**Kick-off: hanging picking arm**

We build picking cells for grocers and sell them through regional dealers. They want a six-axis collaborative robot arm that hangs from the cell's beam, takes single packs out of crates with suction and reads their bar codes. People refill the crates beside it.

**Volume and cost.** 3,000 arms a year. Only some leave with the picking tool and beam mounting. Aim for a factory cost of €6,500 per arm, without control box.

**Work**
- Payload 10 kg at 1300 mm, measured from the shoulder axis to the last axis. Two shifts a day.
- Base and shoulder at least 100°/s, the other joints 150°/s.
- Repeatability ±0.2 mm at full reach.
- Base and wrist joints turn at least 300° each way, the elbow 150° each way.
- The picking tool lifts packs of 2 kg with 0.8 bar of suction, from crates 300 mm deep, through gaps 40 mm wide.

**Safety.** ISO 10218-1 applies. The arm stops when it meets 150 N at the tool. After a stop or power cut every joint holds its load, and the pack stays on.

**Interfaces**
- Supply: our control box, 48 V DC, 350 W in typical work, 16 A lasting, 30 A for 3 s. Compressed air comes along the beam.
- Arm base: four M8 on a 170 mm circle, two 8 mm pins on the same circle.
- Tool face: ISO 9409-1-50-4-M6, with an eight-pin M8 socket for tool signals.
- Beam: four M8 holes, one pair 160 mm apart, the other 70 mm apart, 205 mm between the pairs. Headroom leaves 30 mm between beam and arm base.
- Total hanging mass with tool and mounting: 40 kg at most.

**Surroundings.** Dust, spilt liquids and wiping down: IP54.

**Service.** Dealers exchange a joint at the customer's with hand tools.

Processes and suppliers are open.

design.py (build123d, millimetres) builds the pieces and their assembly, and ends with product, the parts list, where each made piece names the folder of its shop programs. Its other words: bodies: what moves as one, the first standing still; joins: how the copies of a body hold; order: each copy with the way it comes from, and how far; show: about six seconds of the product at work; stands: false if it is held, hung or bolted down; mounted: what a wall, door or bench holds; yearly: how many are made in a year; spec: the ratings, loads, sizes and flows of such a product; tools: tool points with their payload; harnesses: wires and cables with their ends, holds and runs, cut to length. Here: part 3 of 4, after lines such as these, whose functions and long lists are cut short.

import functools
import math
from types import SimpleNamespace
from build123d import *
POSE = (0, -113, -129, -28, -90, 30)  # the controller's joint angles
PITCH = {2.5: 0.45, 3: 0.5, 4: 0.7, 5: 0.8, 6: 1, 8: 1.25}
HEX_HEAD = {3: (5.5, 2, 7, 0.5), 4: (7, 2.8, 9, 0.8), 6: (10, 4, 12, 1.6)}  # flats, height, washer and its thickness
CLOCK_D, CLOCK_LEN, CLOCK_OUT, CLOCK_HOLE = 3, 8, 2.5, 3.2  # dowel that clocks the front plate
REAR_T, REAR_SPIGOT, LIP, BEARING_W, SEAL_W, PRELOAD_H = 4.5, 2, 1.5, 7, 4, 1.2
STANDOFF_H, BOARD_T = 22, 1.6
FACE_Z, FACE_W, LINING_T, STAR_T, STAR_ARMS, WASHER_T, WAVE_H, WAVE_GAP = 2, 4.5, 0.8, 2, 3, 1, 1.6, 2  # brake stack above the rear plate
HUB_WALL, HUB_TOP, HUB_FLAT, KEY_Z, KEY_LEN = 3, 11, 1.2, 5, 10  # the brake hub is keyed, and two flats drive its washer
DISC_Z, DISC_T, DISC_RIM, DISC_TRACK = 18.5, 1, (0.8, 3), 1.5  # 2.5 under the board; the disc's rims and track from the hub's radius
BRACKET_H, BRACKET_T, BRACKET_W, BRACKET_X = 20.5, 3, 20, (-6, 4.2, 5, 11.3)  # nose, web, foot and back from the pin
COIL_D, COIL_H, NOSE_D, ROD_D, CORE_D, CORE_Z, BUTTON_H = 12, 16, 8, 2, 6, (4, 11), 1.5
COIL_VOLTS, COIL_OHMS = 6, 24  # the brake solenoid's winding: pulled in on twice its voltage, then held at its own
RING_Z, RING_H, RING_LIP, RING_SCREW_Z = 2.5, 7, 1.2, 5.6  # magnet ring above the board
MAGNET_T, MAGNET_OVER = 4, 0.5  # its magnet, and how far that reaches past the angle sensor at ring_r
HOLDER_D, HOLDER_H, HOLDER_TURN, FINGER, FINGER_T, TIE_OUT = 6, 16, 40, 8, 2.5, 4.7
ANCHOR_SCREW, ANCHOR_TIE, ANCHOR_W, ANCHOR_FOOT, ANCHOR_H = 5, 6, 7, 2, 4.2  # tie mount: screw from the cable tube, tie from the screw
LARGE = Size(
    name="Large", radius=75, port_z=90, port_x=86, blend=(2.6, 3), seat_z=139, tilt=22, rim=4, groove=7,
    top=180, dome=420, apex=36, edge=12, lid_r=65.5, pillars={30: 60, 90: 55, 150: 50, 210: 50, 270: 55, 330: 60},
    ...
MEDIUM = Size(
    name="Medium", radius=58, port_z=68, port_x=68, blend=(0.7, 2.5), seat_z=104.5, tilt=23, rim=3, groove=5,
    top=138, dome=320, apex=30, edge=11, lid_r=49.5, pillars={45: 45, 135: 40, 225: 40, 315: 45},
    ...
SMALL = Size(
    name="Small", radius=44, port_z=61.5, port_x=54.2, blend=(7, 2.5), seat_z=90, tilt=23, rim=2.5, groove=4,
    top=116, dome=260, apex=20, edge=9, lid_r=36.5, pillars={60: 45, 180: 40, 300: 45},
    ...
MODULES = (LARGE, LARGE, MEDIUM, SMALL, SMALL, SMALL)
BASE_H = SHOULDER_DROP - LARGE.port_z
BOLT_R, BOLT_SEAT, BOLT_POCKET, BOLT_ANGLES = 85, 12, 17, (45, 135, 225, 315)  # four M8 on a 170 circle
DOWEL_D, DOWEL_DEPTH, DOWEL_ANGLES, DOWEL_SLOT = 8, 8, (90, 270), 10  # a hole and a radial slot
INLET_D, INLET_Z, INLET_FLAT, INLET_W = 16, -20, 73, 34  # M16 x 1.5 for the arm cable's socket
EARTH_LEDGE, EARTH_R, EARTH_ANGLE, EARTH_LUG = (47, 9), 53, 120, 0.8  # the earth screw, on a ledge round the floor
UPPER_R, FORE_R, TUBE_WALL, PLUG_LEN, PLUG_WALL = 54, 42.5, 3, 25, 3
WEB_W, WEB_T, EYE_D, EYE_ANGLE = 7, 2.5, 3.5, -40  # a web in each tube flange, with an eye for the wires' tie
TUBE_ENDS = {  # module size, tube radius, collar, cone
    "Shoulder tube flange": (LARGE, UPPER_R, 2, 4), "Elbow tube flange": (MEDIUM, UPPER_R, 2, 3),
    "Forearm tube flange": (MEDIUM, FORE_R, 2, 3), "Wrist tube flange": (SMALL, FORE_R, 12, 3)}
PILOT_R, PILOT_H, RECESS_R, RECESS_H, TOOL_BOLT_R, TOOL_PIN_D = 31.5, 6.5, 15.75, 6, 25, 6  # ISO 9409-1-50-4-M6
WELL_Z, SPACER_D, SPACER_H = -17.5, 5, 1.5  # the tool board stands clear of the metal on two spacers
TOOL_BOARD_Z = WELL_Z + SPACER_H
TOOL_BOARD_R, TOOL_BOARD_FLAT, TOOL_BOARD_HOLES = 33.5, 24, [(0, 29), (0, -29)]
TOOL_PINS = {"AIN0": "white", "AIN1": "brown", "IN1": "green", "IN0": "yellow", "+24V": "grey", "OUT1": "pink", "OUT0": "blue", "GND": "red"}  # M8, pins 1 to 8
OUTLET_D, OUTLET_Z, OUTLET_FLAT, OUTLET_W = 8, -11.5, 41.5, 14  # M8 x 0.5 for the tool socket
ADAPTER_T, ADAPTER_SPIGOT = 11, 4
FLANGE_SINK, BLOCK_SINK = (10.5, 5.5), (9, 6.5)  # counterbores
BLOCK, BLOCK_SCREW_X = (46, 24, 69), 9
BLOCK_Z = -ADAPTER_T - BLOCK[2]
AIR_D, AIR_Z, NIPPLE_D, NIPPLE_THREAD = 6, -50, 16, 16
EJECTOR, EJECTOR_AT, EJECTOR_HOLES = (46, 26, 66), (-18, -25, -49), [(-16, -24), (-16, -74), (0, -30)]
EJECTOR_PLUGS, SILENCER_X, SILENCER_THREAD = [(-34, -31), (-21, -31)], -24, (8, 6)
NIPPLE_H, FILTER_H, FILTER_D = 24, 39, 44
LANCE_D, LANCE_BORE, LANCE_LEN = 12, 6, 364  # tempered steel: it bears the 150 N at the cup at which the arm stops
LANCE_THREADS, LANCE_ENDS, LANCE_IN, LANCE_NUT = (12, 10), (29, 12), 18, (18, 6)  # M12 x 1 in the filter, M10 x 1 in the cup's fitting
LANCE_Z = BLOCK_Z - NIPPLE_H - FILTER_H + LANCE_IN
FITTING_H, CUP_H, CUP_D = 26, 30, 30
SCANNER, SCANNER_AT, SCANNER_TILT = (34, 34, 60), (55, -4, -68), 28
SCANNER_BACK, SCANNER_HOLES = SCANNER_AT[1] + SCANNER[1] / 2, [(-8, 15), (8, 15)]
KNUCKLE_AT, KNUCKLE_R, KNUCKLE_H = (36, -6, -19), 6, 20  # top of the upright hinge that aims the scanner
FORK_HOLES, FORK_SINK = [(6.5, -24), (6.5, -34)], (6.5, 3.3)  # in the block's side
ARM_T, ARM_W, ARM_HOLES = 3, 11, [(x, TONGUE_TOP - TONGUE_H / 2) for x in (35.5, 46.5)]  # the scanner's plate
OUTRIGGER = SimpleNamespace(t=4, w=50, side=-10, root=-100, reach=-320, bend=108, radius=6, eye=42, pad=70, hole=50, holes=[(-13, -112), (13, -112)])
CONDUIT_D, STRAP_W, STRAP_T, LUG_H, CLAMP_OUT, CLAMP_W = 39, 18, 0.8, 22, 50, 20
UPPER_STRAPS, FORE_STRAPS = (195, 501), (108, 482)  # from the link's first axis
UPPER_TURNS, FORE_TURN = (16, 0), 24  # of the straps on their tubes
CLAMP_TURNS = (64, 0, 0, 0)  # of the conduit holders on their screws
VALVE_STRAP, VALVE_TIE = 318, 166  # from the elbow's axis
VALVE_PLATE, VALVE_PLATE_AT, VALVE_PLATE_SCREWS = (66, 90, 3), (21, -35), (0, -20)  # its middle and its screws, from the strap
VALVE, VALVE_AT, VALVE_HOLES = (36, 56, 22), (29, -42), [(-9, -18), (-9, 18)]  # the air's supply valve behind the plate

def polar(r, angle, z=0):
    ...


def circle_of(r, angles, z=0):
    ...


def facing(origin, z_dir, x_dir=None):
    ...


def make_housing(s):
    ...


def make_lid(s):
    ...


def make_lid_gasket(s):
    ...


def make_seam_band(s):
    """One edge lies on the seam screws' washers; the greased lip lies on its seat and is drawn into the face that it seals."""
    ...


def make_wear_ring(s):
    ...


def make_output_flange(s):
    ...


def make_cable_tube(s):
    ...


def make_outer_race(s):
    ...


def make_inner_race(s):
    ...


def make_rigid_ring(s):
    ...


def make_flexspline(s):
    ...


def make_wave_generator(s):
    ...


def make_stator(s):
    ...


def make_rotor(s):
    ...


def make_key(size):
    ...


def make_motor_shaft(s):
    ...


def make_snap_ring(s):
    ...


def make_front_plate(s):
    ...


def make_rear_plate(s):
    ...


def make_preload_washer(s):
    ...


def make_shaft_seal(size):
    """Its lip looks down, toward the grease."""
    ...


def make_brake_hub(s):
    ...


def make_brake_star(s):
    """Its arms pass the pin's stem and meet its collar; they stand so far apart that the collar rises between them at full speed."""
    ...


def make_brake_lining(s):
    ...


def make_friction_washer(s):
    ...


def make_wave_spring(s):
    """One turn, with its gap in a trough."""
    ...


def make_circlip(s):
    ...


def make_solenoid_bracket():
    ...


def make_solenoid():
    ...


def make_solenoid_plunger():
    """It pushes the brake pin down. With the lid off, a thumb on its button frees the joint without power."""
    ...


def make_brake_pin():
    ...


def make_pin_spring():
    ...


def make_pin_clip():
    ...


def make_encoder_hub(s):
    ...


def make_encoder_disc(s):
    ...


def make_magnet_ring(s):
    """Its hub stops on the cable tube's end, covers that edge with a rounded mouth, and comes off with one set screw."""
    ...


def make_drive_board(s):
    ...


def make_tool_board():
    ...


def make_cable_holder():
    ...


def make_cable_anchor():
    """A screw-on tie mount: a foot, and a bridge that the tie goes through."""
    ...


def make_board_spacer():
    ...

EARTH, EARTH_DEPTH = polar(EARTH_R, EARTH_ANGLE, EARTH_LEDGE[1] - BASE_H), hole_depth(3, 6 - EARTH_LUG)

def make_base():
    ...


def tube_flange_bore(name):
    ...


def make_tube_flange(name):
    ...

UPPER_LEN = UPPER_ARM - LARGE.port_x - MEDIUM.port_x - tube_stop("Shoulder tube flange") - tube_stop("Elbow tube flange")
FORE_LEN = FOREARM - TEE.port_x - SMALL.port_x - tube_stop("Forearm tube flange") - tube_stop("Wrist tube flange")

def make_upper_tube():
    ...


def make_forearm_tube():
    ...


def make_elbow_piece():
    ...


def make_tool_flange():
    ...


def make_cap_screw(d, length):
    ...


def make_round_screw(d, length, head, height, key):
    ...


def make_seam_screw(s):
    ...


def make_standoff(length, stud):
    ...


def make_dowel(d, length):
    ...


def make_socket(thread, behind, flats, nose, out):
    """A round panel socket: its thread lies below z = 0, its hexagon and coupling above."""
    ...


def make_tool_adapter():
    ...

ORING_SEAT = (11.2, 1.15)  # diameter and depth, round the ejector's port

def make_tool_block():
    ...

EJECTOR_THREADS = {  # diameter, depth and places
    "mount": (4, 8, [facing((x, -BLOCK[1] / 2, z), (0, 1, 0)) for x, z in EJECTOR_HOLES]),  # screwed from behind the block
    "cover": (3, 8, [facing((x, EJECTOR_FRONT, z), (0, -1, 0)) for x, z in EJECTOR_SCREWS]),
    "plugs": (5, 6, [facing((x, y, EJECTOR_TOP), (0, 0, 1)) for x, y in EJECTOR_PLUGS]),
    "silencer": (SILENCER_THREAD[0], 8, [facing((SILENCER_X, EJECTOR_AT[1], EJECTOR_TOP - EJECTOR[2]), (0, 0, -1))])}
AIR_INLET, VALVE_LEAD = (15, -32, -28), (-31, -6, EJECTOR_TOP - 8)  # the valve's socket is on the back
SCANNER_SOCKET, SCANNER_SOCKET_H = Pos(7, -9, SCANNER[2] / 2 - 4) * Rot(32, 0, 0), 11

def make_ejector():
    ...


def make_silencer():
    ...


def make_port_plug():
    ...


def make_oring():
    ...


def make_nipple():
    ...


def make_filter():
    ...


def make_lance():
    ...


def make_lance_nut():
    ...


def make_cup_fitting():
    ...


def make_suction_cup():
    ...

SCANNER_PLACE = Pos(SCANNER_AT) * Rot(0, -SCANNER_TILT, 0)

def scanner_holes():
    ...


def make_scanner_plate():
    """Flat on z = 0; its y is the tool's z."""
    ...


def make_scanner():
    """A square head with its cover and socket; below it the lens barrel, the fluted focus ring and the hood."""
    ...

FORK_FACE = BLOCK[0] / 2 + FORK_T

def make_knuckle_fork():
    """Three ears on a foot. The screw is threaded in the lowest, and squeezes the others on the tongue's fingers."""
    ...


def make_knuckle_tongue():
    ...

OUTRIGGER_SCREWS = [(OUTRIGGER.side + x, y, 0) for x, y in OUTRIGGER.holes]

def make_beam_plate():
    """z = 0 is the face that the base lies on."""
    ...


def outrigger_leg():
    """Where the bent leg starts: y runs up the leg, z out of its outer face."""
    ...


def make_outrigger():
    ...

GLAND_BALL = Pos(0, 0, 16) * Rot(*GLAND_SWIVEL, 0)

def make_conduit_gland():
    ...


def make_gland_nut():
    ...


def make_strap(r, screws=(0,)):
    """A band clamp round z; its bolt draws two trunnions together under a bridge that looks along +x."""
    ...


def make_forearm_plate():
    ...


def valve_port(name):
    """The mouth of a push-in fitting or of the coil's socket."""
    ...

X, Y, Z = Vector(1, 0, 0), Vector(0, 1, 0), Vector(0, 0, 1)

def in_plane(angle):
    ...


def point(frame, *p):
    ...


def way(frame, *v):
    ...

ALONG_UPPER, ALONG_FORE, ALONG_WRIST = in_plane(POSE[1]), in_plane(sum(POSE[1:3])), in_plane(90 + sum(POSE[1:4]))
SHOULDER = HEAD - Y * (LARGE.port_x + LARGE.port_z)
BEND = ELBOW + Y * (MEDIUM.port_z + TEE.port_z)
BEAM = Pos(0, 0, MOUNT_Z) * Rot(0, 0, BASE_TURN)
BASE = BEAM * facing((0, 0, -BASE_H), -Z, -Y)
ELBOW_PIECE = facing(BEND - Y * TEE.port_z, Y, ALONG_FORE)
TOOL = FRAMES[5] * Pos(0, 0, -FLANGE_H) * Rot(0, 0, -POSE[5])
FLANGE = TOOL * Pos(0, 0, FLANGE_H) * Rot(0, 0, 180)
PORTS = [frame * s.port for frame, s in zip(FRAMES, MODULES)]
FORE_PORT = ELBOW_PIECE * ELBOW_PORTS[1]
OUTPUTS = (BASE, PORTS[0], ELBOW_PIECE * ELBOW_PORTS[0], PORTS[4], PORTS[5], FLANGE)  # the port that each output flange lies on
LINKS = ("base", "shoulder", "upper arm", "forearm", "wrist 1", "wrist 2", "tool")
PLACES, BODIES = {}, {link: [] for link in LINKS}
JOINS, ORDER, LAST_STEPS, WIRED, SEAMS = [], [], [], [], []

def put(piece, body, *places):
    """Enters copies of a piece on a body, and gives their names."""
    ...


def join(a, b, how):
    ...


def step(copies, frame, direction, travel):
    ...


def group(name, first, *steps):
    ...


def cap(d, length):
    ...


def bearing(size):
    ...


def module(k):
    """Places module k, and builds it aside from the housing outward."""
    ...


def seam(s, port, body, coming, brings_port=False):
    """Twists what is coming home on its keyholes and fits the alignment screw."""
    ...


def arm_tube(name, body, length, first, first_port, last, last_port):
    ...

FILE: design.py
def build_arm():
    plate = put("Beam plate", "base", BEAM)
    dowels = put("Base dowel", "base", *[BASE * Pos(p) for p in circle_of(BOLT_R, DOWEL_ANGLES, -BASE_H - DOWEL_DEPTH - 1)])
    for dowel in dowels:
        join([dowel], plate, "press")
    ORDER.extend([
        {"put": plate}, step(dowels, BASE, (0, 0, 1), 20), step(put("Base", "base", BASE), BASE, (0, 0, 1), 30),
        step(put(cap(8, 25), "base", *[BASE * Pos(p) for p in circle_of(BOLT_R, BOLT_ANGLES, BOLT_SEAT - BASE_H)]), BASE, (0, 0, 1), 60),
        step(put("Base socket", "base", BASE * facing((-INLET_FLAT, 0, INLET_Z), -X)), BASE, (-1, 0, 0), 40),
        step(put("Earth screw", "base", BASE * Pos(EARTH) * Pos(0, 0, EARTH_LUG)), BASE, (0, 0, 1), 40)])
    seam(LARGE, BASE, "base", module(0))
    seam(LARGE, PORTS[0], "shoulder", module(1))
    seam(LARGE, PORTS[1], "upper arm", arm_tube("Upper tube", "upper arm", UPPER_LEN, "Shoulder tube flange", PORTS[1], "Elbow tube flange", PORTS[2]))
    seam(MEDIUM, PORTS[2], "upper arm", module(2), True)
    seam(MEDIUM, OUTPUTS[2], "forearm", group("elbow piece", put("Elbow piece", "forearm", ELBOW_PIECE)), True)
    seam(MEDIUM, FORE_PORT, "forearm", arm_tube("Forearm tube", "forearm", FORE_LEN, "Forearm tube flange", FORE_PORT, "Wrist tube flange", PORTS[3]))
    for k in (3, 4, 5):
        seam(SMALL, PORTS[k], LINKS[k], module(k), True)
    seam(SMALL, FLANGE, "tool", group(
        "tool flange", put("Tool flange", "tool", FLANGE),
        step(put("Board spacer", "tool", *[FLANGE * Pos(x, y, WELL_Z) for x, y in TOOL_BOARD_HOLES]), FLANGE, (0, 0, 1), 30),
        step(put("Tool board", "tool", FLANGE * Pos(0, 0, TOOL_BOARD_Z)), FLANGE, (0, 0, 1), 30),
        step(put(cap(2.5, 6), "tool", *[FLANGE * Pos(x, y, TOOL_BOARD_Z + BOARD_T) for x, y in TOOL_BOARD_HOLES]), FLANGE, (0, 0, 1), 30),
        step(put("Tool socket", "tool", FLANGE * facing((-OUTLET_FLAT, 0, OUTLET_Z), -X)), FLANGE, (-1, 0, 0), 20)), True)
    ORDER.extend(LAST_STEPS)


def build_tool():
    def fit(piece, direction, *places, travel=40):
        ORDER.append(step(put(piece, "tool", *[TOOL * p for p in places or [Pos()]]), TOOL, direction, travel))
        return ORDER[-1]["put"]

    below, front, back, half, tip = (0, 0, -1), (0, -1, 0), (0, 1, 0), BLOCK[1] / 2, LANCE_Z - LANCE_LEN + LANCE_ENDS[1]
    adapter, dowel = put("Tool adapter", "tool", TOOL), put("Tool dowel", "tool", TOOL * Pos(TOOL_BOLT_R, 0, -10))
    join(dowel, adapter, "press")
    fork_screws = put(cap(3, 10), "tool", *[TOOL * facing((FORK_FACE - FORK_SINK[1], y, z), X) for y, z in FORK_HOLES])
    knuckle = [step(put("Knuckle fork", "tool", TOOL), TOOL, X, 10), step(fork_screws, TOOL, X, 30), step(put("Knuckle tongue", "tool", TOOL), TOOL, X, 20),
               step(put(cap(3, KNUCKLE_H), "tool", TOOL * Pos(KNUCKLE_AT)), TOOL, Z, 35)]
    ORDER.append(step(group(
        "tool block", put("Tool block", "tool", TOOL), *knuckle, step(adapter, TOOL, (0, 0, 1), 20), step(dowel, TOOL, (0, 0, 1), 20),
        step(put(cap(5, 16), "tool", *[TOOL * Pos(x, 0, ADAPTER_SPIGOT - BLOCK_SINK[1]) for x in (BLOCK_SCREW_X, -BLOCK_SCREW_X)]), TOOL, (0, 0, 1), 30)),
        TOOL, below, 30))
    fit(cap(6, 12), below, *[facing(p, -Z) for p in circle_of(TOOL_BOLT_R, BOLT_ANGLES, FLANGE_SINK[1] - ADAPTER_T)], travel=90)
    fit("Ejector seal", front, facing((0, ORING_SEAT[1] / 2 - half, AIR_Z), Y))
    fit("Ejector", front)
    fit(cap(4, 30), back, *[facing((x, half, z), Y) for x, z in EJECTOR_HOLES])
    for piece, direction, where in (("Button screw M3x6", front, "cover"), ("Port plug", (0, 0, 1), "plugs"), ("Silencer", below, "silencer")):
        fit(piece, direction, *EJECTOR_THREADS[where][2], travel=10)
    fit("Scanner plate", back, Pos(0, SCANNER_BACK + ARM_T, 0) * Rot(90, 0, 0))
    fit(cap(3, 10), back, *[facing((x, SCANNER_BACK + ARM_T, z), Y) for x, z in ARM_HOLES])
    fit("Scanner", front, SCANNER_PLACE)
    fit(cap(3, 10), back, *[facing((x, SCANNER_BACK + ARM_T, z), Y) for x, z in scanner_holes()])
    fit("Nipple", below, Pos(0, 0, BLOCK_Z))
    fit("Filter", below, Pos(0, 0, BLOCK_Z - NIPPLE_H))
    ORDER.append(step(group("lance", put("Lance", "tool", TOOL * Pos(0, 0, LANCE_Z)),
                            step(put("Lance nut", "tool", TOOL * Pos(0, 0, LANCE_Z - LANCE_IN - LANCE_NUT[1])), TOOL, (0, 0, 1), 20)), TOOL, below, 20))
    fitting = fit("Cup fitting", below, Pos(0, 0, tip))
    join(fit("Suction cup", below, Pos(0, 0, tip - FITTING_H)), fitting, "press")


OUTRIGGER_PLACE = BEAM * Pos(OUTRIGGER.side, 0, -OUTRIGGER.t)
GLAND = OUTRIGGER_PLACE * outrigger_leg() * Pos(0, -OUTRIGGER.eye, OUTRIGGER.t)
STRAPS = [facing(SHOULDER + ALONG_UPPER * at, ALONG_UPPER, in_plane(POSE[1] + 90)) * Rot(0, 0, turn) for at, turn in zip(UPPER_STRAPS, UPPER_TURNS)]
STRAPS += [facing(BEND + ALONG_FORE * at, ALONG_FORE, in_plane(sum(POSE[1:3]) - 90)) * Rot(0, 0, FORE_TURN) for at in FORE_STRAPS]
CLAMPS = [strap * Pos(r + CLAMP_OUT, 0) * Rot(turn, 0, 0) for strap, r, turn in zip(STRAPS, (UPPER_R, UPPER_R, FORE_R, FORE_R), CLAMP_TURNS)]

PLATE_STRAP = facing(BEND + ALONG_FORE * VALVE_STRAP, ALONG_FORE, Y)
PLATE_PLACE = PLATE_STRAP * facing((FORE_R + LUG_H, 0, 0), X, Y)
VALVE_PLACE = PLATE_PLACE * Pos(*VALVE_AT, VALVE_PLATE[2])


def build_dress():
    ORDER.extend([
        step(group("outrigger", put("Outrigger", "base", OUTRIGGER_PLACE), step(put("Conduit gland", "base", GLAND), GLAND, (0, 0, 1), 30),
                   step(put("Gland nut", "base", GLAND * Pos(0, 0, -OUTRIGGER.t - 8) * Rot(0, 0, 30)), GLAND, (0, 0, -1), 12)), BEAM, (0, -1, 0), 200),
        step(put(cap(6, 16), "base", *[BEAM * facing((x, y, -OUTRIGGER.t), -Z) for x, y, _ in OUTRIGGER_SCREWS]), BEAM, (0, 0, -1), 20)])
    for k, place in enumerate(STRAPS):
        link, body, r = ("Upper", "upper arm", UPPER_R) if k < len(UPPER_STRAPS) else ("Forearm", "forearm", FORE_R)
        strap = put(f"{link} strap", body, place)
        join(strap, [f"{link} tube-1"], "clamp")
        ORDER.extend([{"put": strap, "in_place": "opened"}, step(put("Conduit holder", body, CLAMPS[k]), place, (1, 0, 0), 20),
                      step(put("Strap screw", body, place * facing((r + LUG_H + 3, 0, 0), X)), place, (1, 0, 0), 22)])
    strap = put("Plate strap", "forearm", PLATE_STRAP)
    join(strap, ["Forearm tube-1"], "clamp")
    valve = group("supply valve", put("Forearm plate", "forearm", PLATE_PLACE), step(put("Supply valve", "forearm", VALVE_PLACE), VALVE_PLACE, Z, 10),
                  step(put(cap(4, 10), "forearm", *[VALVE_PLACE * facing((x, y, -VALVE_PLATE[2]), -Z) for x, y in VALVE_HOLES]), VALVE_PLACE, -Z, 15))
    ORDER.extend([{"put": strap, "in_place": "opened"}, step(valve, PLATE_PLACE, Z, 20),
                  step(put("Strap screw", "forearm", *[PLATE_PLACE * Pos(0, y, VALVE_PLATE[2]) for y in VALVE_PLATE_SCREWS]), PLATE_PLACE, Z, 40)])
    tie = put("Forearm tie", "forearm", facing(BEND + ALONG_FORE * VALVE_TIE, ALONG_FORE, Y))
    join(tie, ["Forearm tube-1"], "tie")
    ORDER.append({"put": tie, "in_place": "tied"})


build_arm()
build_tool()
build_dress()

# ================================================================ wiring
# 48 V comes from the control box through the base socket and goes from board to board, beside the RS-485 pair: 350 W in usual work,
# 16 A lasting (the shoulder at rated torque and full speed takes 14.5 A) and 30 A for 3 s (with the elbow 25 A). The controller plans within that.
# The box holds the 16 A fuse and the braking resistor. Up to the elbow each pole has two wires and two 9 A contacts;
# a slow 5 A fuse on the elbow's board guards the thinner links to wrists and tool.
# The stop button slows the arm and then cuts the 48 V. A board's 12 V shuts off under 37 V, which a sinking joint doesn't make below 100 degrees a second,
# and at any speed either of its two processors drops brake and gate drive alone.
# Each drive board makes 12 V, 1 A (gate drivers, brake) and 3.3 V (logic, both encoders' heads, which sit on the board).
#   J1: link through the hollow shaft. J2: link through the side port.
#   J3: motor, from three half bridges, 13, 10 or 3 A by size; 16, 12 or 4.2 A at the peak torque. J4: brake solenoid, switched on both sides.
#   The solenoid is wound for 6 V. It has the full 12 V, 0.5 A for 0.1 s, which pulls it in when warm too; the lower switch then chops that to half.
# The tool board makes 24 V, 0.6 A for the M8 socket, which switches the ejector's valve and reads its vacuum switch.
# That valve is open without power, and a non-return valve holds the vacuum, so a stop doesn't drop the goods.
# The air, its supply valve's cable and the scanner's cable come from the cell through the conduit. The valve on the forearm vents the tool for service.
LINK_PINS = {"Mini-Fit 2x3": ("+48V", "GND", "BUS_A", "+48V", "GND", "BUS_B"), "Micro-Fit 2x2": ("+48V", "GND", "BUS_A", "BUS_B")}
LINK_WIRES = {"Mini-Fit 2x3": (18, 8, 4.4), "Micro-Fit 2x2": (22, 5, 2.5)}  # a power wire's gauge and amps, and the bundle's diameter
FUSED_RAIL, SAFE_RAIL = "+48V_FUSED", "+12V_SAFE"
LINK_COLOURS = {"+48V": "red", "GND": "black", "BUS_A": "white", "BUS_B": "blue"}
FREE = dict(  # free lengths between plugs and holds
    motor=65, brake=dict(Large=34, Medium=31, Small=35), loop=dict(Large=55, Medium=50, Small=40), shaft=dict(Large=210, Medium=175, Small=145),
    link={"Base to J1": [145], "J1 to J2": [48], "Upper arm": [55, 495, 45], "Forearm": [150, 485, 35], "J4 to J5": [25], "J5 to J6": [25], "J6 to tool": [65]},
    earth=54, socket=35, valve=152,
    dress={"gland": 220, "clamp 1": 1600, "clamp 2": 356, "upper end": 76, "fore start": 520, "clamp 3": 134, "slit 1": 46, "slit 2": 292, "clamp 4": 40,
           "fore end": 40, "fork": 1160, "supply": 150, "solenoid": 155, "outlet": 185, "air": 71, "scanner": 58})
CONDUIT_LOOP = [(-40, -490, 705), (-120, -645, 675), (-155, -805, 615), (-100, -915, 500), (20, -865, 390), (85, -705, 385), (75, -540, 440),
                (35, -375, 490)]
ELBOW_LOOP = [(-110, -120, 80), (-120, -70, 60), (-150, 10, 85), (-185, 150, 120), (-200, 145, 210)]
WRIST_LOOP = [(-428, 10, 655), (-435, 80, 660), (-470, 150, 655), (-520, 120, 665), (-528, 20, 682), (-528, -70, 686), (-555, -135, 688),
              (-610, -160, 690), (-665, -178, 668), (-686, -195, 622), (-668, -208, 572), (-625, -217, 552), (-590, -220, 560), (-574, -222, 590),
              (-584, -224, 622), (-615, -226, 636), (-648, -228, 622), (-661, -230, 592)]
FORE_SAG, SLITS = 3, {"slit 1": 45, "slit 2": 335}  # where the valve's lines pass the forearm's slit conduit, from its first holder
END_BEND, UPPER_END, FORE_START = 60, (-55, 55), (68, -110)  # the conduit's ends curve back at the elbow: radius; for each, its way from the holder's latch and its angle
FORK, FORK_WAY = (-650, -230, 558), (0.6, 0, -0.8)
CELL, CELL_WAY = (70, -170, 25), (-0.5, -0.8, -0.3)  # from the beam plate, where the lines go on along the beam
BASE_LOOP, TEE_LOOP, TOOL_LOOP = [(40, -18, -13), (15, -35, -19), (-30, -6, -20)], [(-36, 0, 22), (-10, 12, 52)], [(29, -9, -6), (19, -22, -8)]
VALVE_LOOP = [(54, 38, 14), (20, 58, 0), (-20, 54, -20)]  # behind the tool flange


def local(frame, *points):
    return [point(frame, *p) for p in points]


def wire_end(on, by, frame, at, out, **more):
    return {"on": on, "by": by, "at": point(frame, *at), "out": way(frame, *out), **more}


def plug(m, ref, **more):
    return {"board": m.board, "ref": ref, "out": way(m.frame, *(Z if ref == "J4" else X)), **more}


def module_leads(k):
    """The motor's three leads and the solenoid's two"""
    m, s = WIRED[k], MODULES[k]
    low, (x, y) = s.sleeve_z - 4.5, s.sockets["motor"]
    winding = wire_end(m.stator, "lead", m.frame, (math.sqrt((s.stator_r - 1.5) ** 2 - s.lead_y ** 2), s.lead_y, low), X, row=way(m.frame, *Y))
    bow = local(m.frame, (s.sleeve_r + 3, s.lead_y, low + 1), (x + 21, (s.lead_y + y) / 2, (low + s.board_top) / 2 + 2))
    coil = wire_end(m.coil, "lead", m.frame, (-s.pin_r, -4.7, s.deck_z + BRACKET_H + COIL_H), Z, row=way(m.frame, *X))
    return [
        {"name": f"J{k + 1} motor", "after": m.stator, "ends": {"motor": winding, "board": plug(m, "J3", after=m.magnet)},
         "runs": [["motor", FREE["motor"], *bow, "board"]],
         "wires": [[net, f"motor.{pin}", f"board.{pin}", f"AWG{s.lead} PTFE {colour}", s.amps] for pin, net, colour in zip("123", "UVW", ("red", "white", "black"))]},
        {"name": f"J{k + 1} brake", "after": m.magnet, "ends": {"coil": coil, "board": plug(m, "J4")}, "runs": [["coil", FREE["brake"][s.name], "board"]],
         "wires": [[net, f"coil.{pin}", f"board.{pin}", "AWG28 PTFE blue", COIL_VOLTS / COIL_OHMS] for pin, net in zip("12", (SAFE_RAIL, "COIL"))]}]


def link(name, kind, after, start, finish, holds, runs):
    gauge, amps, _ = LINK_WIRES[kind]
    nets = {"+48V": f"{FUSED_RAIL}>+48V"} if name == "Forearm" else {}
    wires = [[nets.get(net, net), f"a.{pin}", f"b.{pin}", f"AWG{26 if 'BUS' in net else gauge} PTFE flex {LINK_COLOURS[net]}", 0.06 if "BUS" in net else amps]
             for pin, net in enumerate(LINK_PINS[kind], 1)]
    return {"name": name, "after": after, "ends": {"a": start, "b": finish}, "holds": holds, "runs": runs, "wires": wires}


def still_runs(name, first, flanges, led=()):
    """Twisted runs that don't move, from first over a tube's two flanges to the far end; led lies before the first of them."""
    stations = [first, *(flange for flange, _ in flanges), "b"]
    in_tube = [point(port, *polar(tube_flange_bore(flange) - 2 * WEB_W, 2 * EYE_ANGLE, PLUG_LEN)) for flange, port in flanges]
    return [{"via": [a, length, *points, b], "cover": "twisted"} for a, b, length, points in zip(stations, stations[1:], FREE["link"][name], (led, in_tube, ()))]


def web_ties(kind, *ends):
    """A tie through the eye of each tube flange, put on while the tube is on the bench"""
    return {name: {"tie": f"{name}-1", "at": point(port, *polar(tube_flange_bore(name) - WEB_W - LINK_WIRES[kind][2] / 2 - 0.3, EYE_ANGLE, WEB_T / 2)),
                   "along": way(port, *polar(1, EYE_ANGLE + 90)), "after": f"{ends[-1][0]}-1"} for name, port in ends}


def joint_link(m, name, after, finish, led=(), beyond=()):
    """From a board over its holder, down the hollow shaft and over the output flange's anchor.

    The joint's turn is taken between these two ties, where the fine-stranded wires lie loose, and straight at the middle of the range
    """
    s, kind = m.s, m.s.plugs[0]
    finger, lift = m.frame * Pos(*s.holder, s.board_top + HOLDER_H) * Rot(0, 0, HOLDER_TURN), LINK_WIRES[kind][2] / 2 + 0.3
    holds = {"holder": {"tie": m.holder, "at": point(finger, -TIE_OUT, 0, lift), "along": way(finger, *X)},
             "anchor": {"tie": m.anchor, "at": point(m.anchor_at, ANCHOR_TIE, 0, ANCHOR_H + lift), "along": way(m.anchor_at, *X), "after": m.magnet},
             **web_ties(kind, *beyond)}
    turn = point(m.frame, 1.4 * s.holder[0], s.sockets["tube"][1] - 3, s.board_top + 11)
    shaft = local(m.frame, (0, 0, s.tube_top), (0, 0, s.tube_top / 2), (0, 0, 2))
    runs = [{"via": ["a", FREE["loop"][s.name], turn, "holder"], "cover": "twisted"}, ["holder", FREE["shaft"][s.name], *shaft, "anchor"]]
    return link(name, kind, after, plug(m, "J1", keyed="by length"), finish, holds, runs + still_runs(name, "anchor", beyond, led))


def arm_links():
    j1, j2, j3, j4, j5, j6 = WIRED
    inlet = wire_end("Base socket-1", "lead", BASE, (12 - INLET_FLAT, 0, INLET_Z), X, row=way(BASE, *Y))
    upper = (("Shoulder tube flange", PORTS[1]), ("Elbow tube flange", PORTS[2]))
    return [
        joint_link(j1, "Base to J1", SEAMS[0], inlet, local(BASE, *BASE_LOOP)),
        joint_link(j2, "J1 to J2", SEAMS[1], plug(j1, "J2")),
        link("Upper arm", LARGE.plugs[1], SEAMS[3], plug(j2, "J2"), plug(j3, "J2"), web_ties(LARGE.plugs[1], *upper), still_runs("Upper arm", "a", upper)),
        joint_link(j3, "Forearm", SEAMS[6], plug(j4, "J2"), local(ELBOW_PIECE, *TEE_LOOP), (("Forearm tube flange", FORE_PORT), ("Wrist tube flange", PORTS[3]))),
        joint_link(j4, "J4 to J5", SEAMS[7], plug(j5, "J2")),
        joint_link(j5, "J5 to J6", SEAMS[8], plug(j6, "J2")),
        joint_link(j6, "J6 to tool", SEAMS[8], {"board": "Tool board-1", "ref": "J1", "out": way(FLANGE, *X)}, local(FLANGE, *TOOL_LOOP))]


def earth_lead():
    """From the base socket's fifth pin to the base"""
    socket = wire_end("Base socket-1", "lead", BASE, (12 - INLET_FLAT, 0, INLET_Z + 5), X)
    lug = wire_end("Earth screw-1", "ring M3", BASE, EARTH, polar(1, EARTH_ANGLE + 130), row=way(BASE, *Z))
    return {"name": "Earth", "after": "Earth screw-1", "ends": {"socket": socket, "lug": lug}, "runs": [["socket", FREE["earth"], "lug"]],
            "wires": [["PE", "socket.1", "lug.1", "AWG16 silicone green-yellow"]]}


def tool_leads():
    back = FLANGE * facing((7 - OUTLET_FLAT, 0, OUTLET_Z), X)
    pins = {str(k + 1): point(back, *polar(1.6, 45 * k)) for k in range(len(TOOL_PINS))}
    outlet = wire_end("Tool socket-1", "M8 8", FLANGE, (-OUTLET_FLAT - 9, 0, OUTLET_Z), -X, exit=way(TOOL, *Y))
    return [
        {"name": "Tool socket", "after": "Tool socket-1", "runs": [["socket", FREE["socket"], "board"]],
         "ends": {"socket": wire_end("Tool socket-1", "lead", back, (0, 0, 0), Z, pins=pins), "board": {"board": "Tool board-1", "ref": "J2", "fitted_in_place": True}},
         "wires": [[net, f"socket.{pin}", f"board.{pin}", f"AWG28 PTFE {colour}", 0.6 if net in ("+24V", "GND") else 0.1] for pin, (net, colour) in zip(pins, TOOL_PINS.items())]},
        {"name": "Valve", "ends": {"arm": outlet, "valve": wire_end("Ejector-1", "M8 4", TOOL, VALVE_LEAD, Y)},
         "runs": [["arm", FREE["valve"], *local(TOOL, *VALVE_LOOP), "valve"]],
         "cables": [{"kind": "grey sensor robot cable 4x0.25", "d": 4.5, "from": "arm", "to": "valve", "amps": 0.1}]}]


def dress():
    """Air hose and cables: in ribbed conduit from the beam and along both tubes, bare round the elbow and coiled at the wrist.

    The loops at shoulder and wrist have the length for whole turns of their joints, more than a picking cell gives them
    """
    def hold(frame, z=0, **how):
        return {**how, "at": point(frame, 0, 0, z), "along": way(frame, *Z)}

    def valve_end(name, by):
        return wire_end("Supply valve-1", by, VALVE_PLACE * valve_port(name), (0, 0, 0), Z)

    def bent(clamp, toward, angle, share=1):
        straight = Pos(0, 0, math.copysign(CLAMP_W / 2, angle))
        curve = clamp * straight * Rot(0, 0, toward) * Pos(END_BEND, 0) * Rot(0, share * angle, 0) * Pos(-END_BEND, 0)
        return curve * straight if share == 1 else curve

    holds = {"gland": hold(GLAND * GLAND_BALL, 12, by="Conduit gland-1"), **{f"clamp {k + 1}": hold(clamp, by=f"Conduit holder-{k + 1}") for k, clamp in enumerate(CLAMPS)},
             "upper end": hold(bent(CLAMPS[1], *UPPER_END)), "fore start": hold(bent(CLAMPS[2], *FORE_START)), "fore end": hold(CLAMPS[3], 40),
             **{name: hold(CLAMPS[2] * Pos(-FORE_SAG, 0), at) for name, at in SLITS.items()}, "fork": {"at": list(FORK), "along": list(FORK_WAY)}}
    stations = ("cell", "gland", "clamp 1", "clamp 2", "upper end", "fore start", "clamp 3", *SLITS, "clamp 4", "fore end", "fork")
    branches = (("slit 1", "supply"), ("slit 1", "solenoid"), ("slit 2", "outlet"), ("fork", "air"), ("fork", "scanner"))
    led = {"clamp 1": CONDUIT_LOOP, "fore start": ELBOW_LOOP, "fork": WRIST_LOOP,
           "clamp 3": [bent(CLAMPS[2], *FORE_START, share).position for share in (2 / 3, 1 / 3)]}
    covers = {**dict.fromkeys(("clamp 1", "clamp 2", "upper end", "clamp 3", *SLITS, "clamp 4", "fore end"), {"cover": "conduit 29"}), "fork": {"cover": "ties"}}
    runs = [{"via": [a, FREE["dress"][b], *map(list, led.get(b, [])), b], **covers.get(b, {})} for a, b in (*zip(stations, stations[1:]), *branches)]
    return {"name": "Dress", "holds": holds, "runs": runs,
            "ends": {"cell": {"by": "open", "at": point(BEAM, *CELL), "out": way(BEAM, *CELL_WAY)},
                     "supply": valve_end("supply", "fitting"), "solenoid": valve_end("solenoid", "M8 4"), "outlet": valve_end("outlet", "fitting"),
                     "air": wire_end("Ejector-1", "fitting", TOOL, AIR_INLET, Z),
                     "scanner": wire_end("Scanner-1", "M8 4", TOOL * SCANNER_PLACE * SCANNER_SOCKET, (0, 0, SCANNER_SOCKET_H), Z)},
            "cables": [{"kind": "black PU hose 8x5", "d": 8, "from": "cell", "to": "supply"},
                       {"kind": "white sensor robot cable 4x0.34", "d": 5, "from": "cell", "to": "solenoid", "amps": 0.05},
                       {"kind": "white PU hose 4x2.5", "d": 4, "from": "outlet", "to": "air"},
                       {"kind": "grey sensor robot cable 4x0.14", "d": 3.6, "from": "cell", "to": "scanner", "amps": 0.2}]}


HARNESSES = [*(leads for k in range(len(MODULES)) for leads in module_leads(k)), *arm_links(), earth_lead(), *tool_leads(), dress()]

# ================================================================ what each piece is
GREY, BLUE, BRIGHT = "#7a756f paint", "#a3c4da plastic", "anodised aluminium"
BAR, CAST = "aluminium 6061-T6", "aluminium A356"  # the castings are heat treated to T6 before they are machined
PIECES = {}


def made(name, material, finish, **more):
    PIECES[name] = {"folder": name.lower().replace(" ", "_"), "material": material, "finish": finish, **more}


def bought(name, what, finish="steel", material="steel", **more):
    PIECES[name] = {"bought": what, "finish": finish, "material": material, **more}


def thread(d, start, end, male=False, pitch=None):
    return {"male": male, "d": d, "pitch": pitch or PITCH[d], "from": list(start), "to": list(end)}


def axial(d, z0, z1, male=False, pitch=None):
    return thread(d, (0, 0, z0), (0, 0, z1), male, pitch)


def list_module(s, stator_grams, rotor_grams):
    n = s.name
    for piece, material, finish in (
            ("housing", CAST, GREY), ("lid", "PC-ABS", BLUE), ("lid gasket", "foam", "black rubber"), ("seam band", "rubber NBR", "black rubber"),
            ("wear ring", "acetal (POM)", "dark grey plastic"), ("output flange", BAR, BRIGHT), ("cable tube", "stainless steel 304", "steel"),
            ("front plate", BAR, "aluminium"), ("rear plate", BAR, "aluminium"), ("motor shaft", "alloy steel 42CrMo4", "steel"),
            ("brake hub", "steel C45", "blackened steel"), ("brake star", "spring steel", "steel"), ("friction washer", "phosphor bronze", "bronze"),
            ("encoder hub", BAR, "aluminium"), ("drive board", "FR4", "green plastic")):
        made(f"{n} {piece}", material, finish)
    # size 20 is 90 across in the catalogue; the wrist takes it with a narrower outer ring, made to order
    gear = f"strain wave reducer unit, hollow hat type, size {s.gear}, 100:1, with crossed roller bearing"
    for piece in ("flexspline", "outer race", "rigid ring", "wave generator"):
        bought(f"{n} {piece}", gear)
    bought(f"{n} inner race", gear, threads=[thread(s.gear_d, polar(s.output_r, a, s.race_z), polar(s.output_r, a, s.race_z + s.race_w - 1)) for a in s.gear_angles])
    motor = f"frameless servo motor {2 * s.stator_r} x {s.stack}, 48 V, {s.motor}"
    bought(f"{n} stator", motor, "copper", grams=stator_grams)
    bought(f"{n} rotor", motor, "blackened steel", grams=rotor_grams)
    for piece, size in (("shaft seal", s.seal), ("inner seal", s.inner_seal)):
        bought(f"{n} {piece}", "radial shaft seal {}x{}x{} NBR".format(*size), "black rubber", "rubber NBR")
    bought(f"{n} brake lining", f"slip clutch friction lining {2 * (s.hub_r + FACE_W):g} x {LINING_T}, friction 0.35 to 0.45 dry on steel", "#5a4632 plastic", "bakelite")
    bought(f"{n} wave spring", f"wave spring washer, gap type, for a {2 * s.hub_r:g} mm shaft, {s.waves[2]} thick, {s.waves[3] // s.waves[0]} N when pressed 1.2",
           material="spring steel", flexible=True)
    bought(f"{n} preload washer", f"bearing preload wave spring washer for a {s.rear[1]} mm bore, 70 N at {PRELOAD_H}", material="spring steel", flexible=True)
    bought(f"{n} circlip", f"circlip DIN 471 {2 * s.hub_r:g}", "blackened steel", "spring steel", flexible=True)
    if s.snap_ring:
        bought(f"{n} snap ring", f"snap ring for bores, type SB {s.front[1]}", "blackened steel", "spring steel", flexible=True)
    bought(f"{n} encoder disc", f"reflective optical encoder disc {2 * (s.hub_r + DISC_RIM[1]):g} mm, ruled for its read head, with an index mark", "chrome", "stainless steel")
    bought(f"{n} magnet ring", f"absolute encoder magnet ring {2 * (s.ring_r + MAGNET_OVER):g} x {MAGNET_T}, N42SH, diametrically magnetised, on a non-magnetic set-screw hub",
           "blackened steel", threads=[thread(3, (0, -s.tube_r - HUB_WALL, RING_SCREW_Z), (0, -s.tube_r, RING_SCREW_Z))])
    bought(f"{n} seam screw", f"hexagon screw M{s.seam_d}x{s.seam_len} with captive washer, class 10.9", "zinc steel",
           threads=[axial(s.seam_d, 0, HEX_HEAD[s.seam_d][3] - s.seam_len, True)])
    for size in (s.front, s.rear, s.steady):
        play = "/C3" * any(size == m.front for m in MODULES)  # a front bearing has both its rings pressed
        for part in ("inner", "outer"):
            bought(f"{bearing(size)} {part} ring", bearing(size).upper() if size == SMALL.rear else "ball {}-2Z{} {}x{}x{}".format(bearing(size).lower(), play, *size))
    for length in s.pillars.values():
        bought(f"Lid pillar {length}", f"hexagon spacer M3x{length}, male-female", "zinc steel", threads=[axial(3, 0, -6, True), axial(3, length, length - 8)])


def list_rest():
    for name in ("Base", "Tool flange", "Tool adapter", "Tool block", "Knuckle tongue", "Beam plate", *TUBE_ENDS):
        made(name, BAR, BRIGHT)
    made("Lance", "alloy steel 42CrMo4", "chrome",
         threads=[axial(LANCE_THREADS[0], 0, -LANCE_ENDS[0], True, 1), axial(LANCE_THREADS[1], -LANCE_LEN, LANCE_ENDS[1] - LANCE_LEN, True, 1)])
    for name in ("Upper tube", "Forearm tube"):
        made(name, "aluminium 6063-T6", BRIGHT)
    for name in ("Scanner plate", "Forearm plate"):
        made(name, "aluminium 5052-H32", "aluminium")
    made("Knuckle fork", BAR, "black anodised aluminium")
    made("Elbow piece", CAST, GREY)
    made("Solenoid bracket", "aluminium 6063-T6", "aluminium")
    made("Brake pin", "alloy steel 42CrMo4", "steel")
    made("Pin spring", "spring steel", "steel")
    made("Cable holder", "PA6", "white plastic")
    made("Tool board", "FR4", "green plastic")
    made("Outrigger", "structural steel S355", "#3a3835 paint")
    # screws, set screws and spacers go in with threadlocker; those of lids, scanner and cable holders go in dry, as it cracks plastics
    standards = {"Cap screw": "ISO4762", "Set screw": "ISO4026", "Button screw": "ISO7380"}
    for name in PLACES:
        kind, _, size = name.rpartition(" ")
        if kind in standards:
            PIECES[name] = {"bought": f"{standards[kind]} {size}"}
    for name, what in (("Strap screw", "ISO7380 M6x12"), ("Earth screw", "ISO4762 M3x6"), ("Holder screw", "TAPPING 2.2x6.5"), ("Pin clip", "DIN6799 3.2"),
                       ("Base dowel", "ISO2338 8x16"), ("Tool dowel", "ISO2338 6x16"), ("Lance nut", "ISO4035 M12x1"), ("Ejector seal", "ORING 8x1.5"),
                       ("Plate dowel", f"ISO2338 {CLOCK_D}x{CLOCK_LEN}"), ("Tube screw", "ISO10642 M3x6")):
        PIECES[name] = {"bought": what}
    for name in ("Tube screw", "Button screw M3x6", "Button screw M3x8"):
        PIECES[name]["finish"] = "zinc steel"
    solenoid = f"tubular push solenoid actuator 12 x 16, {COIL_VOLTS} V 1.5 W, 0.4 N at its 3 mm stroke and 2 N closed, with a hand button"
    bought("Solenoid", solenoid, "zinc steel", grams=11, threads=[axial(NOSE_D, 0, -BRACKET_T, True, 0.75)])
    bought("Solenoid plunger", solenoid, grams=3)
    for size in (LARGE.key[0], SMALL.key[0]):
        bought(f"Key {size}x{KEY_LEN}", f"parallel key DIN 6885 A {size}x{size}x{KEY_LEN}")
    bought("Cable anchor", "screw-on cable tie mount, M3", "white plastic", "PA6")
    bought("Board spacer", f"nylon spacer {SPACER_D} x {SPACER_H} for M2.5", "white plastic", "PA6")
    bought("Board standoff", f"hexagon spacer M3x{STANDOFF_H}, male-female", "brass", "brass",
           threads=[axial(3, 0, -10, True), axial(3, STANDOFF_H, STANDOFF_H - 8)])
    bought("Base socket", "M12 power panel socket, L-coded, 4 pins and earth, 63 V 16 A, with its seal", "chrome", "brass", grams=25, threads=[axial(INLET_D, 0, -12, True, 1.5)])
    bought("Tool socket", "M8 panel socket, 8 pins, 30 V 1.5 A, with its seal", "chrome", "brass", grams=6, threads=[axial(OUTLET_D, 0, -7, True, 0.5)])
    bought("Ejector", "compact vacuum ejector with normally open valve, non-return valve and vacuum switch, 24 V 2 W", "#8c1c24 paint", "aluminium", grams=190,
           threads=[thread(d, point(place, 0, 0, 0), point(place, 0, 0, -depth)) for d, depth, places in EJECTOR_THREADS.values() for place in places])
    bought("Silencer", "pneumatic silencer M8", "black plastic", "PA6", threads=[axial(SILENCER_THREAD[0], 0, -SILENCER_THREAD[1], True)])
    bought("Port plug", "hexagon port plug M5 with its seal", "chrome", "brass", threads=[axial(5, 0, -4, True)])
    bought("Scanner", "bar code scanner 24 V 3 W", "black plastic", "ABS", grams=110,
           threads=[thread(3, (x, SCANNER[1] / 2, z), (x, SCANNER[1] / 2 - 9, z)) for x, z in SCANNER_HOLES])
    bought("Supply valve", "3/2 solenoid valve, normally open, 24 V 1 W, with push-in fittings 8 and 4 and an M8 socket", "aluminium", "aluminium", grams=95,
           threads=[thread(4, (x, y, 0), (x, y, 9)) for x, y in VALVE_HOLES])
    bought("Nipple", "long hexagon nipple M16x1.5, hydraulic steel, with thread sealant", "chrome",
           threads=[axial(NIPPLE_D, 0, NIPPLE_THREAD, True, 1.5), axial(NIPPLE_D, -NIPPLE_H, -NIPPLE_H - NIPPLE_THREAD, True, 1.5)])
    bought("Filter", "in-line vacuum filter with an aluminium body, ports M16x1.5 and M12x1 with thread sealant", "white paint", "aluminium", grams=90,
           threads=[axial(NIPPLE_D, 0, -NIPPLE_THREAD - 2, pitch=1.5), axial(LANCE_THREADS[0], -FILTER_H, LANCE_IN + 2 - FILTER_H, pitch=1)])
    bought("Cup fitting", "barbed suction cup fitting M10x1 with thread sealant", "chrome", "brass", threads=[axial(LANCE_THREADS[1], -2, -LANCE_ENDS[1] - 2, pitch=1)])
    bought("Suction cup", f"bellows suction cup {CUP_D} mm", "#1f8a4c rubber", "silicone")
    bought("Conduit gland", "swivel conduit gland M50x1.5", "black plastic", "PA6", threads=[axial(OUTRIGGER.hole, 0, -14, True, 1.5)])
    bought("Gland nut", "gland lock nut M50x1.5", "black plastic", "PA6", threads=[axial(OUTRIGGER.hole, 0, 8, pitch=1.5)])
    bought("Forearm tie", "cable tie 4.8 x 300", "black plastic", "PA6", flexible=True)
    bought("Conduit holder", f"hinged clamp for conduit {CONDUIT_D} across", "black plastic", "PA6")
    for link, r in (("Upper", UPPER_R), ("Forearm", FORE_R)):
        bought(f"{link} strap", f"stainless band clamp {2 * r:g} x {STRAP_W} with an M6 boss", "chrome", "stainless steel", grams=round(1.6 * r),
               flexible=True, threads=[thread(6, (r + LUG_H, 0, 0), (r + LUG_H - 11, 0, 0))])
    bought("Plate strap", f"stainless band clamp {2 * FORE_R:g} x {STRAP_W} with a boss for two M6", "chrome", "stainless steel", grams=100,
           flexible=True, threads=[thread(6, (FORE_R + LUG_H, 0, z), (FORE_R + LUG_H - 11, 0, z)) for z in VALVE_PLATE_SCREWS])


list_module(LARGE, 1330, 560)
list_module(MEDIUM, 500, 190)
list_module(SMALL, 165, 65)
list_rest()


def placed(name, piece):
    return [place * piece for place in PLACES[name]]


if __name__ == "__main__":
    assembly = Compound(children=[
        *placed("Beam plate", make_beam_plate()),  # Beam plate
        *placed("Base", make_base()),  # Base
        *placed("Large housing", make_housing(LARGE)),  # Large housing
        *placed("Large front plate", make_front_plate(LARGE)),  # Large front plate
        *placed("Large rear plate", make_rear_plate(LARGE)),  # Large rear plate
        *placed("Large motor shaft", make_motor_shaft(LARGE)),  # Large motor shaft
        *placed("Large output flange", make_output_flange(LARGE)),  # Large output flange
        *placed("Large cable tube", make_cable_tube(LARGE)),  # Large cable tube
        *placed("Large wear ring", make_wear_ring(LARGE)),  # Large wear ring
        *placed("Large brake hub", make_brake_hub(LARGE)),  # Large brake hub
        *placed("Large brake star", make_brake_star(LARGE)),  # Large brake star
        *placed("Large friction washer", make_friction_washer(LARGE)),  # Large friction washer
        *placed("Large encoder hub", make_encoder_hub(LARGE)),  # Large encoder hub
        *placed("Solenoid bracket", make_solenoid_bracket()),  # Solenoid bracket
        *placed("Brake pin", make_brake_pin()),  # Brake pin
        *placed("Pin spring", make_pin_spring()),  # Pin spring
        *placed("Large drive board", make_drive_board(LARGE)),  # Large drive board
        *placed("Cable holder", make_cable_holder()),  # Cable holder
        *placed("Large lid gasket", make_lid_gasket(LARGE)),  # Large lid gasket
        *placed("Large lid", make_lid(LARGE)),  # Large lid
        *placed("Large seam band", make_seam_band(LARGE)),  # Large seam band
        *placed("Shoulder tube flange", make_tube_flange("Shoulder tube flange")),  # Shoulder tube flange
        *placed("Elbow tube flange", make_tube_flange("Elbow tube flange")),  # Elbow tube flange
        *placed("Upper tube", make_upper_tube()),  # Upper tube
        *placed("Medium housing", make_housing(MEDIUM)),  # Medium housing
        *placed("Medium front plate", make_front_plate(MEDIUM)),  # Medium front plate
        *placed("Medium rear plate", make_rear_plate(MEDIUM)),  # Medium rear plate
        *placed("Medium motor shaft", make_motor_shaft(MEDIUM)),  # Medium motor shaft
        *placed("Medium output flange", make_output_flange(MEDIUM)),  # Medium output flange
        *placed("Medium cable tube", make_cable_tube(MEDIUM)),  # Medium cable tube
        *placed("Medium wear ring", make_wear_ring(MEDIUM)),  # Medium wear ring
        *placed("Medium brake hub", make_brake_hub(MEDIUM)),  # Medium brake hub
        *placed("Medium brake star", make_brake_star(MEDIUM)),  # Medium brake star
        *placed("Medium friction washer", make_friction_washer(MEDIUM)),  # Medium friction washer
        *placed("Medium encoder hub", make_encoder_hub(MEDIUM)),  # Medium encoder hub
        *placed("Medium drive board", make_drive_board(MEDIUM)),  # Medium drive board
        *placed("Medium lid gasket", make_lid_gasket(MEDIUM)),  # Medium lid gasket
        *placed("Medium lid", make_lid(MEDIUM)),  # Medium lid
        *placed("Medium seam band", make_seam_band(MEDIUM)),  # Medium seam band
        *placed("Elbow piece", make_elbow_piece()),  # Elbow piece
        *placed("Forearm tube flange", make_tube_flange("Forearm tube flange")),  # Forearm tube flange
        *placed("Wrist tube flange", make_tube_flange("Wrist tube flange")),  # Wrist tube flange
        *placed("Forearm tube", make_forearm_tube()),  # Forearm tube
        *placed("Small housing", make_housing(SMALL)),  # Small housing
        *placed("Small front plate", make_front_plate(SMALL)),  # Small front plate
        *placed("Small rear plate", make_rear_plate(SMALL)),  # Small rear plate
        *placed("Small motor shaft", make_motor_shaft(SMALL)),  # Small motor shaft
        *placed("Small output flange", make_output_flange(SMALL)),  # Small output flange
        *placed("Small cable tube", make_cable_tube(SMALL)),  # Small cable tube
        *placed("Small wear ring", make_wear_ring(SMALL)),  # Small wear ring
        *placed("Small brake hub", make_brake_hub(SMALL)),  # Small brake hub
        *placed("Small brake star", make_brake_star(SMALL)),  # Small brake star
        *placed("Small friction washer", make_friction_washer(SMALL)),  # Small friction washer
        *placed("Small encoder hub", make_encoder_hub(SMALL)),  # Small encoder hub
        *placed("Small drive board", make_drive_board(SMALL)),  # Small drive board
        *placed("Small lid gasket", make_lid_gasket(SMALL)),  # Small lid gasket
        *placed("Small lid", make_lid(SMALL)),  # Small lid
        *placed("Small seam band", make_seam_band(SMALL)),  # Small seam band
        *placed("Tool flange", make_tool_flange()),  # Tool flange
        *placed("Tool board", make_tool_board()),  # Tool board
        *placed("Tool adapter", make_tool_adapter()),  # Tool adapter
        *placed("Tool block", make_tool_block()),  # Tool block
        *placed("Knuckle fork", make_knuckle_fork()),  # Knuckle fork
        *placed("Knuckle tongue", make_knuckle_tongue()),  # Knuckle tongue
        *placed("Scanner plate", make_scanner_plate()),  # Scanner plate
        *placed("Lance", make_lance()),  # Lance
        *placed("Outrigger", make_outrigger()),  # Outrigger
        *placed("Forearm plate", make_forearm_plate()),  # Forearm plate
        *placed("Base dowel", make_dowel(DOWEL_D, 16)),  # Base dowel
        *placed("Base socket", make_socket(INLET_D, 12, 19, 12, 14)),  # Base socket
        *placed("Earth screw", make_cap_screw(3, 6)),  # Earth screw
        *placed("Large stator", make_stator(LARGE)),  # Large stator
        *placed("Large shaft seal", make_shaft_seal(LARGE.seal)),  # Large shaft seal
        *placed("Large inner seal", make_shaft_seal(LARGE.inner_seal)),  # Large inner seal
        *placed("Large brake lining", make_brake_lining(LARGE)),  # Large brake lining
        *placed("Large rotor", make_rotor(LARGE)),  # Large rotor
        *placed("Large wave generator", make_wave_generator(LARGE)),  # Large wave generator
        *placed("Large flexspline", make_flexspline(LARGE)),  # Large flexspline
        *placed("Large rigid ring", make_rigid_ring(LARGE)),  # Large rigid ring
        *placed("Large outer race", make_outer_race(LARGE)),  # Large outer race
        *placed("Large inner race", make_inner_race(LARGE)),  # Large inner race
        *placed("Large wave spring", make_wave_spring(LARGE)),  # Large wave spring
        *placed("Large circlip", make_circlip(LARGE)),  # Large circlip
        *placed("Large snap ring", make_snap_ring(LARGE)),  # Large snap ring

        *placed("Large encoder disc", make_encoder_disc(LARGE)),  # Large encoder disc
        *placed("Large preload washer", make_preload_washer(LARGE)),  # Large preload washer
        *placed("Solenoid", make_solenoid()),  # Solenoid
        *placed("Solenoid plunger", make_solenoid_plunger()),  # Solenoid plunger
        *placed("Key 3x10", make_key(LARGE.key[0])),  # Key 3x10
        *placed("Key 2x10", make_key(SMALL.key[0])),  # Key 2x10
        *placed("Plate dowel", make_dowel(CLOCK_D, CLOCK_LEN)),  # Plate dowel
        *placed("Cable anchor", make_cable_anchor()),  # Cable anchor
        *placed("Pin clip", make_pin_clip()),  # Pin clip
        *placed("Large magnet ring", make_magnet_ring(LARGE)),  # Large magnet ring
        *placed("Holder screw", make_round_screw(2.2, 6.5, 4.2, 1.8, 1.5)),  # Holder screw
        *placed("Board standoff", make_standoff(STANDOFF_H, 10)),  # Board standoff
        *placed("Large seam screw", make_seam_screw(LARGE)),  # Large seam screw
        *placed("Medium stator", make_stator(MEDIUM)),  # Medium stator
        *placed("Medium shaft seal", make_shaft_seal(MEDIUM.seal)),  # Medium shaft seal
        *placed("Medium inner seal", make_shaft_seal(MEDIUM.inner_seal)),  # Medium inner seal
        *placed("Medium brake lining", make_brake_lining(MEDIUM)),  # Medium brake lining
        *placed("Medium rotor", make_rotor(MEDIUM)),  # Medium rotor
        *placed("Medium wave generator", make_wave_generator(MEDIUM)),  # Medium wave generator
        *placed("Medium flexspline", make_flexspline(MEDIUM)),  # Medium flexspline
        *placed("Medium rigid ring", make_rigid_ring(MEDIUM)),  # Medium rigid ring
        *placed("Medium outer race", make_outer_race(MEDIUM)),  # Medium outer race
        *placed("Medium inner race", make_inner_race(MEDIUM)),  # Medium inner race
        *placed("Medium wave spring", make_wave_spring(MEDIUM)),  # Medium wave spring
        *placed("Medium circlip", make_circlip(MEDIUM)),  # Medium circlip
        *placed("Medium snap ring", make_snap_ring(MEDIUM)),  # Medium snap ring
        *placed("Medium encoder disc", make_encoder_disc(MEDIUM)),  # Medium encoder disc
        *placed("Medium preload washer", make_preload_washer(MEDIUM)),  # Medium preload washer
        *placed("Medium magnet ring", make_magnet_ring(MEDIUM)),  # Medium magnet ring
        *placed("Medium seam screw", make_seam_screw(MEDIUM)),  # Medium seam screw
        *placed("Small stator", make_stator(SMALL)),  # Small stator
        *placed("Small shaft seal", make_shaft_seal(SMALL.seal)),  # Small shaft seal
        *placed("Small inner seal", make_shaft_seal(SMALL.inner_seal)),  # Small inner seal
        *placed("Small brake lining", make_brake_lining(SMALL)),  # Small brake lining
        *placed("Small rotor", make_rotor(SMALL)),  # Small rotor
        *placed("Small wave generator", make_wave_generator(SMALL)),  # Small wave generator
        *placed("Small flexspline", make_flexspline(SMALL)),  # Small flexspline
        *placed("Small rigid ring", make_rigid_ring(SMALL)),  # Small rigid ring
        *placed("Small outer race", make_outer_race(SMALL)),  # Small outer race
        *placed("Small inner race", make_inner_race(SMALL)),  # Small inner race
        *placed("Small wave spring", make_wave_spring(SMALL)),  # Small wave spring
        *placed("Small circlip", make_circlip(SMALL)),  # Small circlip
        *placed("Small encoder disc", make_encoder_disc(SMALL)),  # Small encoder disc
        *placed("Small preload washer", make_preload_washer(SMALL)),  # Small preload washer
        *placed("Small magnet ring", make_magnet_ring(SMALL)),  # Small magnet ring
        *placed("Small seam screw", make_seam_screw(SMALL)),  # Small seam screw
        *placed("Board spacer", make_board_spacer()),  # Board spacer
        *placed("Tool socket", make_socket(OUTLET_D, 7, 10, 8, 9)),  # Tool socket
        *placed("Tool dowel", make_dowel(TOOL_PIN_D, 16)),  # Tool dowel
        *placed("Ejector seal", make_oring()),  # Ejector seal
        *placed("Ejector", make_ejector()),  # Ejector
        *placed("Silencer", make_silencer()),  # Silencer
        *placed("Port plug", make_port_plug()),  # Port plug
        *placed("Scanner", make_scanner()),  # Scanner
        *placed("Nipple", make_nipple()),  # Nipple
        *placed("Filter", make_filter()),  # Filter
        *placed("Lance nut", make_lance_nut()),  # Lance nut
        *placed("Cup fitting", make_cup_fitting()),  # Cup fitting
        *placed("Suction cup", make_suction_cup()),  # Suction cup
        *placed("Conduit gland", make_conduit_gland()),  # Conduit gland
        *placed("Gland nut", make_gland_nut()),  # Gland nut
        *placed("Upper strap", make_strap(UPPER_R)),  # Upper strap
